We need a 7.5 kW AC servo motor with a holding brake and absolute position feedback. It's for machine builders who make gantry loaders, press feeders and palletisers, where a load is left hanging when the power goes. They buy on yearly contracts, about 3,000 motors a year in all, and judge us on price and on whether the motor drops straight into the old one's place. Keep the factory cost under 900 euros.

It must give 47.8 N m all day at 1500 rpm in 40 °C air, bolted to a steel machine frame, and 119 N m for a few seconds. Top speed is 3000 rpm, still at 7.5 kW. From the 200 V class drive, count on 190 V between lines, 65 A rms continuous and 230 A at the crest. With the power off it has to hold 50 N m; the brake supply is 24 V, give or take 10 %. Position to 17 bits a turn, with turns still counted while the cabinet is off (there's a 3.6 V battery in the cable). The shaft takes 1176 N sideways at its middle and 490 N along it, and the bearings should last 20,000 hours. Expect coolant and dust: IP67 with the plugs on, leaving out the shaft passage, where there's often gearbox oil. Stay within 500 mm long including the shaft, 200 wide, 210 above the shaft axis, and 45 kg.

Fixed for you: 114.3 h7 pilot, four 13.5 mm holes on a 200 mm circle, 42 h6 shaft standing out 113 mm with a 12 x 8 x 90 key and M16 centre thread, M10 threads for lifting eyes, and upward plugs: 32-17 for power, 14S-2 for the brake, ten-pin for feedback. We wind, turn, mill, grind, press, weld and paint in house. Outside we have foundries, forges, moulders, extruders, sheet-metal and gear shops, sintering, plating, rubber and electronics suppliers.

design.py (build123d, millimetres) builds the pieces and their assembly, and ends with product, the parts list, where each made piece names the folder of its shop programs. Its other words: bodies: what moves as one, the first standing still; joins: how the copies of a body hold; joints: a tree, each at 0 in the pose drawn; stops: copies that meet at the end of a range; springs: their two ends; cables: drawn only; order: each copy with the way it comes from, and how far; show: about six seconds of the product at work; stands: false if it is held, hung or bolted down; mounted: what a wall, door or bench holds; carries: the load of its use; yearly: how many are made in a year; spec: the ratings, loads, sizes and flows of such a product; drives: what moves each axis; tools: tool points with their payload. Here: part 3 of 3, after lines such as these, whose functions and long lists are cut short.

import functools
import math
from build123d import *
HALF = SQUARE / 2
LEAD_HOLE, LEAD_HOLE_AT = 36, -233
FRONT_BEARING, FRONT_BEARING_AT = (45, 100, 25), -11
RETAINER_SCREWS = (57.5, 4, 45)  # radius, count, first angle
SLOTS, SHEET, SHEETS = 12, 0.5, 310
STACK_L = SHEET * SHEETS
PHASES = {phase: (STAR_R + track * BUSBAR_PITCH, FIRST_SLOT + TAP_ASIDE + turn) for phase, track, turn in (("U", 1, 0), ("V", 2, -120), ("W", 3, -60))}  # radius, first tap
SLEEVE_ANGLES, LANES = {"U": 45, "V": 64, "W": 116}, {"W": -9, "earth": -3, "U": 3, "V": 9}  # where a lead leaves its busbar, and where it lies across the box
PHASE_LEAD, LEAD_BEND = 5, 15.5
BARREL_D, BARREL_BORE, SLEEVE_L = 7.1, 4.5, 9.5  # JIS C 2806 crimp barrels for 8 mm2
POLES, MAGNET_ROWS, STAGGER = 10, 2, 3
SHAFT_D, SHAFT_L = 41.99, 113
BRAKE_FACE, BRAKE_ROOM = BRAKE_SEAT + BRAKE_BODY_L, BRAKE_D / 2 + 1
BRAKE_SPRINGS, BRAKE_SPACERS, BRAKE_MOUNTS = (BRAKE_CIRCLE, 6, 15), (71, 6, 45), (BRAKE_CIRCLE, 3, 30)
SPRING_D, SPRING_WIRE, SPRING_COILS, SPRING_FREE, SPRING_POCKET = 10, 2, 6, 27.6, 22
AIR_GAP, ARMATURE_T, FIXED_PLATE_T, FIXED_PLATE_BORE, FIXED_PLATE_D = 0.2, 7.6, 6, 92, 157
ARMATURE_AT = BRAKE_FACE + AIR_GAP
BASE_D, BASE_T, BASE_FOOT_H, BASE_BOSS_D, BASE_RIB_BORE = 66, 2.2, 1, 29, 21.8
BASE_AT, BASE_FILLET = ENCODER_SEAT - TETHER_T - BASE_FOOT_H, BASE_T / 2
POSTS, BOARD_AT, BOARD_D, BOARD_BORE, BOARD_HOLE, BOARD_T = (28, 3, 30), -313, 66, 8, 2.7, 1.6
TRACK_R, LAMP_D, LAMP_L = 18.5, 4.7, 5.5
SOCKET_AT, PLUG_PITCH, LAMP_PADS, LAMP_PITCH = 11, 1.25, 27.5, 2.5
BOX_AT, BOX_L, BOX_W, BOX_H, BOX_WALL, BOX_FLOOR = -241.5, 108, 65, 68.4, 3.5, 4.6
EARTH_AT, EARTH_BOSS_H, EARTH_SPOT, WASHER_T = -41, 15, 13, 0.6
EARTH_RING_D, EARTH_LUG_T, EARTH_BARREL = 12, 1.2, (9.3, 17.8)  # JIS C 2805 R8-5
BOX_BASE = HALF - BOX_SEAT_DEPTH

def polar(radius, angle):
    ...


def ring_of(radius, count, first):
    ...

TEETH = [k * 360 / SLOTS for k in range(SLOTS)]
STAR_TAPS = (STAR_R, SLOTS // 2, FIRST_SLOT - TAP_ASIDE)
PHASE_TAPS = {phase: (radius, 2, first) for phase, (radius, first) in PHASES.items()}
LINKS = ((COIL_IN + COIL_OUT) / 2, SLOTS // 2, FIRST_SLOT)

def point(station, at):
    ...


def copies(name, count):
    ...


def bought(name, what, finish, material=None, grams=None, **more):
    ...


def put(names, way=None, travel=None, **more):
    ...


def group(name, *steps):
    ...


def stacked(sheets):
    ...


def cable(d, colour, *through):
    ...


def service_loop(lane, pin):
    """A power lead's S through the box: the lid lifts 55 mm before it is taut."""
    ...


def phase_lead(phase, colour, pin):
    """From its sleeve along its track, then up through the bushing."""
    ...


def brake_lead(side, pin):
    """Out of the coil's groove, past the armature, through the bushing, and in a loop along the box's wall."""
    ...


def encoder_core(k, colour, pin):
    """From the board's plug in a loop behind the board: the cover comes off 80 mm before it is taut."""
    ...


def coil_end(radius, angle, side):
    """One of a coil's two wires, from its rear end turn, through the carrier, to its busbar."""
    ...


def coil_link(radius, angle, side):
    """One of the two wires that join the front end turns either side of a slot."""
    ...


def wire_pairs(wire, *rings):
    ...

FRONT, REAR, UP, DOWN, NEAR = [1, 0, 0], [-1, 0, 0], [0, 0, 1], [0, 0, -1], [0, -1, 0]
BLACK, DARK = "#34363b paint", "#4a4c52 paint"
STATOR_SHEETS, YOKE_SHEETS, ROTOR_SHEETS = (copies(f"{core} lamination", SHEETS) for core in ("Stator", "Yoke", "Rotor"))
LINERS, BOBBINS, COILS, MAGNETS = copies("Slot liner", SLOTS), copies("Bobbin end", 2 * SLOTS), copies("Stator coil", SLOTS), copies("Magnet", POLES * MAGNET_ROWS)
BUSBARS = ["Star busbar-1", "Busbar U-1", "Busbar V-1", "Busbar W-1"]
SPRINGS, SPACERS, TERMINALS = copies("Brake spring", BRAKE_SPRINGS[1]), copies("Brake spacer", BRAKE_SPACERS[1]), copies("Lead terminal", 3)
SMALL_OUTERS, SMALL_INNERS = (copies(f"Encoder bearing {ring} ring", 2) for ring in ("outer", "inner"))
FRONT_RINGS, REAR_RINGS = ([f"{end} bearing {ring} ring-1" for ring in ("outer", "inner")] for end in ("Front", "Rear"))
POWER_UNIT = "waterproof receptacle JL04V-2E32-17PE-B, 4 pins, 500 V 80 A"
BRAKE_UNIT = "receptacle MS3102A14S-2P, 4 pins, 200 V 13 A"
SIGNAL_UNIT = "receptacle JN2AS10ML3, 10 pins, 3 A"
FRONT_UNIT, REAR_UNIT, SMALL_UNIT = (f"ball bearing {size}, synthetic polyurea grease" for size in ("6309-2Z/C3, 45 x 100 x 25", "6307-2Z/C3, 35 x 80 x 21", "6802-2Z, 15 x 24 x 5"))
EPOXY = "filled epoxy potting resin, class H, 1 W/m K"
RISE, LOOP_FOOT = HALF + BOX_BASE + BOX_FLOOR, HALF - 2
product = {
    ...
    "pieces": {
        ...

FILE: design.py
        **bought("Front bearing inner ring", FRONT_UNIT, "steel", "steel", 230),
        **bought("Rear bearing outer ring", REAR_UNIT, "steel", "steel", 330),
        **bought("Rear bearing inner ring", REAR_UNIT, "steel", "steel", 130),
        **bought("Encoder bearing outer ring", SMALL_UNIT, "steel", "steel", 5),
        **bought("Encoder bearing inner ring", SMALL_UNIT, "steel", "steel", 2.4),
        **bought("Oil seal", "radial shaft seal JIS B 2402 TC 45 x 62 x 9, FKM", "black rubber", "rubber FKM", 20),
        **bought("Wave spring", "bearing preload wave spring for an 80 bore, 3.6 free, 300 N at 2", "blackened steel", "spring steel", 6, flexible=True),
        **bought("Front circlip", "circlip DIN 471 45 x 1.75", "blackened steel", "spring steel", 7.5, flexible=True),
        **bought("Hub circlip", "circlip DIN 471 44 x 1.75", "blackened steel", "spring steel", 7, flexible=True),
        **bought("Rear circlip", "circlip DIN 471 35 x 1.5", "blackened steel", "spring steel", 4, flexible=True),
        **bought("Output key", "parallel key DIN 6885 A 12 x 8 x 90", "steel", "steel", 66),
        **bought("Hub key", "parallel key DIN 6885 A 12 x 8 x 20", "steel", "steel", 13),
        **bought("Brake coil", "self-bonding enamelled copper wire 0.5 mm, 535 turns, coil 24 V 34 W", "copper", "copper", 345),
        **bought("Brake coil liner", "aramid paper coil liner 0.3", "#f1ead2 plastic", "card", 5),
        **bought("Brake potting", EPOXY, "#3a2f2a plastic", "resin", 11),
        **bought("Turn magnet", "NdFeB ring magnet 20 x 14 x 1, N35SH, magnetised across, nickel plated", "nickel", "steel", 1.2),
        **bought("Code disc", "glass code disc 44 x 14 x 1, absolute, 17 bit", "clear", "glass", 3.4),
        **bought("Encoder lamp", "infrared LED 850 nm with collimating lens, 1.5 V 20 mA", "clear", "glass", 0.3),
        **bought("Encoder sensor", "optical absolute encoder sensor, QFN 5 x 5, 3.3 V", "black plastic", "PPS-GF40", 0.1),
        **bought("Board socket", "JST GH socket SM07B-GHS-TB, 7 pins", "#e8e2cf plastic", "PA6", 0.3),
        **bought("Board plug", "JST GH plug GHR-07V-S, 7 pins, keyed", "white plastic", "PA6", 0.2),
        **bought("Power receptacle", POWER_UNIT, DARK, "aluminium", 105),
        **bought("Power contact", POWER_UNIT, "silver", "brass", 8),
        **bought("Brake receptacle", BRAKE_UNIT, DARK, "aluminium", 16),
        **bought("Brake contact", BRAKE_UNIT, "silver", "brass", 0.5),
        **bought("Encoder receptacle", SIGNAL_UNIT, DARK, "aluminium", 11),
        **bought("Encoder contact", SIGNAL_UNIT, "gold", "brass", 0.2),
        **bought("Power receptacle gasket", "receptacle flange gasket, shell 32", "black rubber", "rubber NBR", 2),
        **bought("Brake receptacle gasket", "receptacle flange gasket, shell 14S", "black rubber", "rubber NBR", 0.7),
        **bought("Encoder receptacle gasket", "receptacle flange gasket, JN2", "black rubber", "rubber NBR", 0.6),
        **bought("Lead bushing", "rubber grommet sleeve 36 x 10", "black rubber", "rubber NBR", 3),
        **bought("Earth lug", "ring terminal R8-5, 8 mm2, tinned", "tin", "copper", 3.2),
        **bought("Earth washer", "toothed lock washer DIN 6797 A 5.3", "zinc steel", "spring steel", 0.2),
        **bought("Box washer", "toothed lock washer DIN 6797 A 5.3", "zinc steel", "spring steel", 0.2),
        **bought("Sealing washer", "bonded seal washer M6, 6.7 x 11 x 1, steel with an NBR lip", "zinc steel", "steel", 0.4),
        **bought("Flange O-ring", "ORING 158x2", "black rubber"),
        **bought("Bearing O-ring", "ORING 79x2", "black rubber"),
        **bought("Bracket O-ring", "ORING 158x2", "black rubber"),
        **bought("Dowel", "ISO2338 4x10", "steel"),
        **bought("Flange bolt", "ISO4762 M8x30", "blackened steel"),
        **bought("Bracket bolt", "ISO4762 M8x45", "blackened steel"),
        **bought("Retainer screw", "ISO10642 M4x12", "zinc steel"),
        **bought("Brake plate screw", "ISO10642 M5x30", "zinc steel"),
        **bought("Brake mounting screw", "ISO4762 M6x20", "blackened steel"),
        **bought("Encoder base screw", "ISO4762 M3x6", "zinc steel"),
        **bought("Encoder hub screw", "ISO4762 M3x12", "zinc steel"),
        **bought("Tether screw", "TAPPING 2.2x6.5", "zinc steel"),
        **bought("Board screw", "TAPPING 2.2x9.5", "zinc steel"),
        **bought("Cover screw", "ISO4762 M4x12", "blackened steel"),
        **bought("Encoder receptacle screw", "ISO4762 M3x8", "blackened steel"),
        **bought("Box screw", "ISO4762 M5x12", "zinc steel"),
        **bought("Earth screw", "ISO4762 M5x10", "zinc steel"),
        **bought("Lid screw", "ISO4762 M4x12", "blackened steel"),
        **bought("Power receptacle screw", "ISO4762 M4x10", "blackened steel"),
        **bought("Brake receptacle screw", "ISO4762 M3x8", "blackened steel"),
        **bought("Lifting block screw", "ISO4762 M6x25", "blackened steel"),
        **bought("Plug screw", "ISO4026 M6x8", "stainless steel"),
    },
    "bodies": {
        "stator": ["Frame-1"],
        # The friction disc turns with the rotor, but floats along its spline by half the air gap when the brake lifts
        "rotor": ["Shaft-1", "Output key-1", *ROTOR_SHEETS, *copies("Balance plate", 2), *MAGNETS, "Rotor band-1", FRONT_RINGS[1], REAR_RINGS[1], "Front circlip-1",
                  "Rear circlip-1", "Brake hub-1", "Hub key-1", "Hub circlip-1", "Brake disc-1", "Brake lining-1", "Encoder hub-1", *SMALL_INNERS, "Code disc-1", "Turn magnet-1",
                  "Encoder hub screw-1"],
        "armature": ["Brake armature-1"],
    },
    "joins": [
        *[[a, b, "glue"] for sheets in (STATOR_SHEETS, YOKE_SHEETS, ROTOR_SHEETS) for a, b in zip(sheets, sheets[1:])],
        *[[star, yoke, "press"] for star, yoke in zip(STATOR_SHEETS, YOKE_SHEETS)],
        *[[yoke, "Frame-1", "press"] for yoke in YOKE_SHEETS],

        *[[piece, "Shaft-1", "press"] for piece in (*ROTOR_SHEETS, *copies("Balance plate", 2), FRONT_RINGS[1], REAR_RINGS[1], "Output key-1", "Hub key-1", "Brake hub-1")],
        # The resin bonds all that it touches; one bond is named for each piece
        *[[bobbin, STATOR_SHEETS[-1 if k < SLOTS else 0], "glue"] for k, bobbin in enumerate(BOBBINS)],
        *[[liner, bobbin, "glue"] for liner, bobbin in zip(LINERS, BOBBINS)],
        *[[coil, liner, "glue"] for coil, liner in zip(COILS, LINERS)],
        *[["Stator potting-1", piece, "glue"] for piece in ("Frame-1", "Busbar carrier-1", *TERMINALS)],
        *[["Busbar carrier-1", piece, "glue"] for piece in (*BOBBINS[SLOTS:], *BUSBARS)],
        *[[terminal, busbar, "solder"] for terminal, busbar in zip(TERMINALS, BUSBARS[1:])],
        # Each magnet is bonded to every sheet under it, and the band to every magnet; only the end pieces are named
        *[[magnet, ROTOR_SHEETS[0 if k < POLES else -1], "glue"] for k, magnet in enumerate(MAGNETS)],
        *[["Rotor band-1", plate, "glue"] for plate in copies("Balance plate", 2)],
        *[[piece, "Frame-1", "press"] for piece in copies("Dowel", 2)],
        ["Brake lining-1", "Brake disc-1", "overmould"],
        ["Oil seal-1", "Flange-1", "press"],
        ["Brake coil liner-1", "Brake body-1", "glue"],
        *[["Brake potting-1", piece, "glue"] for piece in ("Brake coil-1", "Brake coil liner-1")],
        # The encoder's bearings are bonded while a weight preloads them against the base's rib
        *[[ring, "Encoder base-1", "glue"] for ring in SMALL_OUTERS],
        *[[ring, "Encoder hub-1", "glue"] for ring in SMALL_INNERS],
        ["Code disc-1", "Encoder hub-1", "glue"],
        ["Turn magnet-1", "Code disc-1", "glue"],
        ["Encoder lamp-1", "Encoder base-1", "glue"],
        ["Encoder sensor-1", "Encoder board-1", "solder"],
        ["Board socket-1", "Encoder board-1", "solder"],
        ["Board plug-1", "Board socket-1", "press"],
        ["Lead bushing-1", "Frame-1", "press"],
        ["Rating label-1", "Frame-1", "glue"],
        ["Warning label-1", "Frame-1", "glue"],
        # Thread locker, on the screws that turn, take the brake's blows or have no head to pull tight
        ["Encoder hub screw-1", "Shaft-1", "glue"],
        ["Plug screw-1", "Frame-1", "glue"],
        *[[screw, "Flange-1", "glue"] for screw in copies("Retainer screw", RETAINER_SCREWS[1])],
        *[[screw, "Brake body-1", "glue"] for screw in copies("Brake mounting screw", BRAKE_MOUNTS[1]) + copies("Brake plate screw", BRAKE_SPACERS[1])],
    ],
    "joints": [
        {"name": "shaft", "type": "hinge", "on": "stator", "moves": "rotor", "at": point(FRONT_BEARING_AT, (0, 0)), "axis": FRONT},
        {"name": "brake release", "type": "slide", "on": "stator", "moves": "armature", "at": point(ARMATURE_AT, (0, 0)), "axis": REAR, "range": [0, AIR_GAP]},
    ],
    "stops": [{"joint": "brake release", "at": AIR_GAP, "between": ["Brake armature-1", "Brake body-1"]},
              {"joint": "brake release", "at": 0, "between": ["Brake armature-1", "Brake lining-1"]}],
    "springs": [{"copy": spring, "from": ["stator", point(BRAKE_FACE - SPRING_POCKET, at)], "to": ["armature", point(ARMATURE_AT, at)]}
                for spring, at in zip(SPRINGS, ring_of(*BRAKE_SPRINGS))],
    "drives": [{"joint": "shaft", "by": [COILS[0], MAGNETS[0]], "rated": 47.8, "peak": 119, "speed": 18000, "brake": True}],
    "tools": [{"on": "Shaft-1", "at": point(SHAFT_L / 2, (0, 0)), "payload_kg": 120}],
    # Power: three-phase 200 V from the drive's inverter, 55 A rms and 206 A at the crest, by power contacts A, B, C, three 8 mm2 leads and the busbars
    #   to the coils; they return through the star busbar. Breaker and overload model are the drive's, and its safe torque off cuts this rail at a stop.
    # Earth: from contact D to its own screw on a bare boss in the box, between two toothed washers. The box's bare foot is bolted metal to metal on the frame's
    #   bare seat; lid, flange and bracket meet their neighbours likewise, and cover and shells are bonded by their screws, whose seats are left unpainted.
    # Brake: 24 V, 1.4 A from the cabinet's fuse, relay and surge absorber, by brake contacts A and B and two 0.75 mm2 leads; a stop opens the relay and the springs hold.
    # Encoder: 5 V, 0.1 A from the drive and 3.6 V from the battery in the cable, with the RS-485 pair and the shield, by seven cores to the board's socket;
    #   the 5 V feeds sensor, line driver and, by two leads, the lamp; the battery only the sleeping controller and two magnetic latches that count turns, 10 uA in all.
    #   Three of the receptacle's ten contacts, and two of the brake's four, are spare.
    # Sleeves and cups take the stripped ends of the leads, which are drawn at their full diameter
    "cables": [
        *[phase_lead(phase, colour, pin) for pin, (phase, colour) in enumerate(zip(PHASES, ("red rubber", "white rubber", "black rubber")))],
        cable(PHASE_LEAD, "green rubber", ([BOX_AT + EARTH_AT + sum(EARTH_BARREL) / 2, 0, HALF + BOX_BASE + EARTH_BOSS_H + WASHER_T + BARREL_D / 2], FRONT),
              ([LEAD_HOLE_AT - 2, LANES["earth"], HALF + LOOP_FOOT + LEAD_BEND], FRONT), *service_loop(LANES["earth"], 3)),
        *wire_pairs(coil_end, STAR_TAPS, *PHASE_TAPS.values()),
        *wire_pairs(coil_link, LINKS),
        *[brake_lead(side, pin) for pin, side in enumerate((-1, 1))],
        *[encoder_core(k, colour, pin) for k, (pin, colour) in enumerate(zip((3, 7, 4, 8, 5, 9, 6), ("red", "black", "orange", "brown", "blue", "white", "green")))],
        *[cable(0.8, colour, (point(BASE_AT - BASE_T - 1.2, (0.8 * side, TRACK_R + LAMP_D / 2)), UP), (point(BASE_AT - BASE_T - 5.5, (side * LAMP_PITCH / 2, LAMP_PADS)), REAR),
                (point(BOARD_AT, (side * LAMP_PITCH / 2, LAMP_PADS)), REAR)) for side, colour in ((1, "red rubber"), (-1, "black rubber"))],
    ],
    "order": [
        # Each coil is wound on a mandrel, slides onto its tooth from outside, and is shut in by the yoke
        *[group(f"coil {k + 1}", put(BOBBINS[k::SLOTS]), put(LINERS[k], in_place="wound"), put(COILS[k], in_place="wound")) for k in range(SLOTS)],
        group("yoke", *stacked(YOKE_SHEETS)),
        group("wound stator", *stacked(STATOR_SHEETS), *[put(f"@coil {k + 1}", [0, *polar(1, angle)], 30) for k, angle in enumerate(TEETH)],
              put("@yoke", FRONT, STACK_L + 15), put("Busbar carrier-1", REAR, 10), put(BUSBARS, REAR, 10), put(TERMINALS, REAR, 10)),
        group("rotor core", *stacked(ROTOR_SHEETS)),
        group("rotor", put("Shaft-1"), put("Balance plate-1", REAR, 265), put("@rotor core", REAR, 265), put("Balance plate-2", REAR, 110),
              *[put(magnet, [0, *polar(1, k * 360 / POLES + k // POLES * STAGGER)], 15) for k, magnet in enumerate(MAGNETS)],
              put("Rotor band-1", in_place="wound"), put("Hub key-1", DOWN, 15), put("Brake hub-1", REAR, 95), put("Hub circlip-1", REAR, 70)),
        # A sleeve through the seal's seat backs the front bearing's inner ring while the rotor is pressed in
        group("drive end", put("Flange-1"), put(FRONT_RINGS, REAR, 30), put("Bearing retainer-1", REAR, 10), put(copies("Retainer screw", 4), REAR, 15),
              put("Flange O-ring-1", REAR, 20), put("@rotor", REAR, 160), put("Front circlip-1", FRONT, 130), put("Oil seal-1", FRONT, 125)),
        # The lining is pressed round its disc in the mould. The brake is built and tested as a unit, the disc centred on a mandrel
        group("friction disc", put("Brake disc-1"), put("Brake lining-1", FRONT, 10)),
        group("brake", put("Brake body-1"), put("Brake coil liner-1", FRONT, 20), put("Brake coil-1", FRONT, 20), put("Brake potting-1", in_place="poured"),
              put(SPRINGS, FRONT, 25), put("Brake armature-1", FRONT, 10), put(SPACERS, FRONT, 15), put("@friction disc", FRONT, 15), put("Brake plate-1", FRONT, 10),
              put(copies("Brake plate screw", BRAKE_SPACERS[1]), FRONT, 35)),
        group("bracket", put("Rear bracket-1"), put("Bracket O-ring-1", FRONT, 15), put("Wave spring-1", FRONT, 40), put("Bearing O-ring-1", FRONT, 35)),
        group("encoder wheel", put("Encoder hub-1"), put("Code disc-1", REAR, 5), put("Turn magnet-1", REAR, 5)),
        group("encoder electronics", put("Encoder board-1"), put("Encoder sensor-1", FRONT, 5), put("Board socket-1", REAR, 5)),
        group("encoder", put("Encoder base-1"), put([SMALL_OUTERS[1], SMALL_INNERS[1]], REAR, 15), put("Encoder lamp-1", REAR, 15), put("@encoder wheel", REAR, 25),
              put([SMALL_OUTERS[0], SMALL_INNERS[0]], FRONT, 10), put("Encoder tether-1", FRONT, 10), put(copies("Tether screw", 2), FRONT, 10),
              put("@encoder electronics", REAR, 10), put(copies("Board screw", 3), REAR, 10)),
        group("cover", put("Encoder cover-1"), put("Encoder receptacle gasket-1", UP, 5), put(["Encoder receptacle-1", *copies("Encoder contact", 10)], UP, 20),
              put(copies("Encoder receptacle screw", 4), UP, 15)),
        group("box", put("Connector box-1"), put("Box gasket-1", DOWN, 5)),
        group("lid", put("Box lid-1"), put("Lid gasket-1", DOWN, 10), put(["Power receptacle gasket-1", "Brake receptacle gasket-1"], UP, 5),
              put(["Power receptacle-1", *copies("Power contact", 4)], UP, 20), put(["Brake receptacle-1", *copies("Brake contact", 4)], UP, 20),
              put(copies("Power receptacle screw", 4) + copies("Brake receptacle screw", 4), UP, 30)),
        # The hot frame is lowered over the stator, which stands on the potting mandrel with its leads toward their hole.
        # While the resin cures, a split silicone plug shuts that hole, and two waxed M5 plugs the box's threads over the winding
        put("Frame-1"), put("@wound stator", REAR, 230), put("Stator potting-1", in_place="poured"), put("Dowel-1", FRONT, 10), put("Dowel-2", REAR, 10),
        put("@drive end", FRONT, 300), put(copies("Flange bolt", 4), FRONT, 45),
        # The brake slides on by hand and turns until it finds the spline. The rear bearing follows at 100 C, while the shaft's free drive end stands on the anvil.
        # The bracket slides over both, a guide stud finding the brake's threads
        put("@brake", REAR, 75), put(REAR_RINGS, REAR, 40), put("Rear circlip-1", REAR, 20), put("@bracket", REAR, 55), put(copies("Bracket bolt", 4), REAR, 50),
        put(copies("Sealing washer", 3), REAR, 10), put(copies("Brake mounting screw", 3), REAR, 25),
        # Direct current then pulls the rotor to a pole, and the encoder stores that angle as its zero
        put("@encoder", REAR, 15), put("Encoder hub screw-1", REAR, 20), put(copies("Encoder base screw", 2), REAR, 25), put("Board plug-1", UP, 5),
        put("Cover gasket-1", REAR, 25), put("@cover", REAR, 30), put(copies("Cover screw", 4), REAR, 45),
        put("@box", UP, 10), put("Lead bushing-1", UP, 80), put(copies("Box washer", 4), UP, 70), put(copies("Box screw", 4), UP, 80),
        put("Earth washer-1", UP, 60), put("Earth lug-1", UP, 60), put("Earth washer-2", UP, 60), put("Earth screw-1", UP, 70),
        put("@lid", UP, 15), put(copies("Lid screw", 4), UP, 15),
        put(copies("Lifting block", 2), UP, 10), put(copies("Lifting block screw", 4), UP, 30), put("Plug screw-1", UP, 10),
        put("Output key-1", DOWN, 10), put(["Rating label-1", "Warning label-1"], NEAR, 5),
    ],
    "show": [{"move": {"brake release": AIR_GAP}, "seconds": 0.4}, {"move": {"shaft": 180}, "seconds": 1}, {"move": {"shaft": 1440}, "seconds": 2.6, "steady": True},
             {"move": {"shaft": 1080}, "seconds": 1.6}, {"move": {"brake release": 0}, "seconds": 0.4}],
    "stands": False,
    "mounted": ["Flange-1"],
    "carries": [{"on": ["Shaft-1"], "newtons": 1176}],
    "spec": {"grams": 40140, "size": [450, 176, None], "volts": 200, "watts": 7500, "ip": 67, "mates": [["Flange-1", "PCD 200"], ["Shaft-1", "M16"], ["Lifting block-1", "M10"]],
             "loads": [{"on": "Shaft-1", "newtons": 490, "way": REAR, "at": point(SHAFT_L, (0, 0))}, {"joint": "shaft", "newton_metres": 119}]},
}
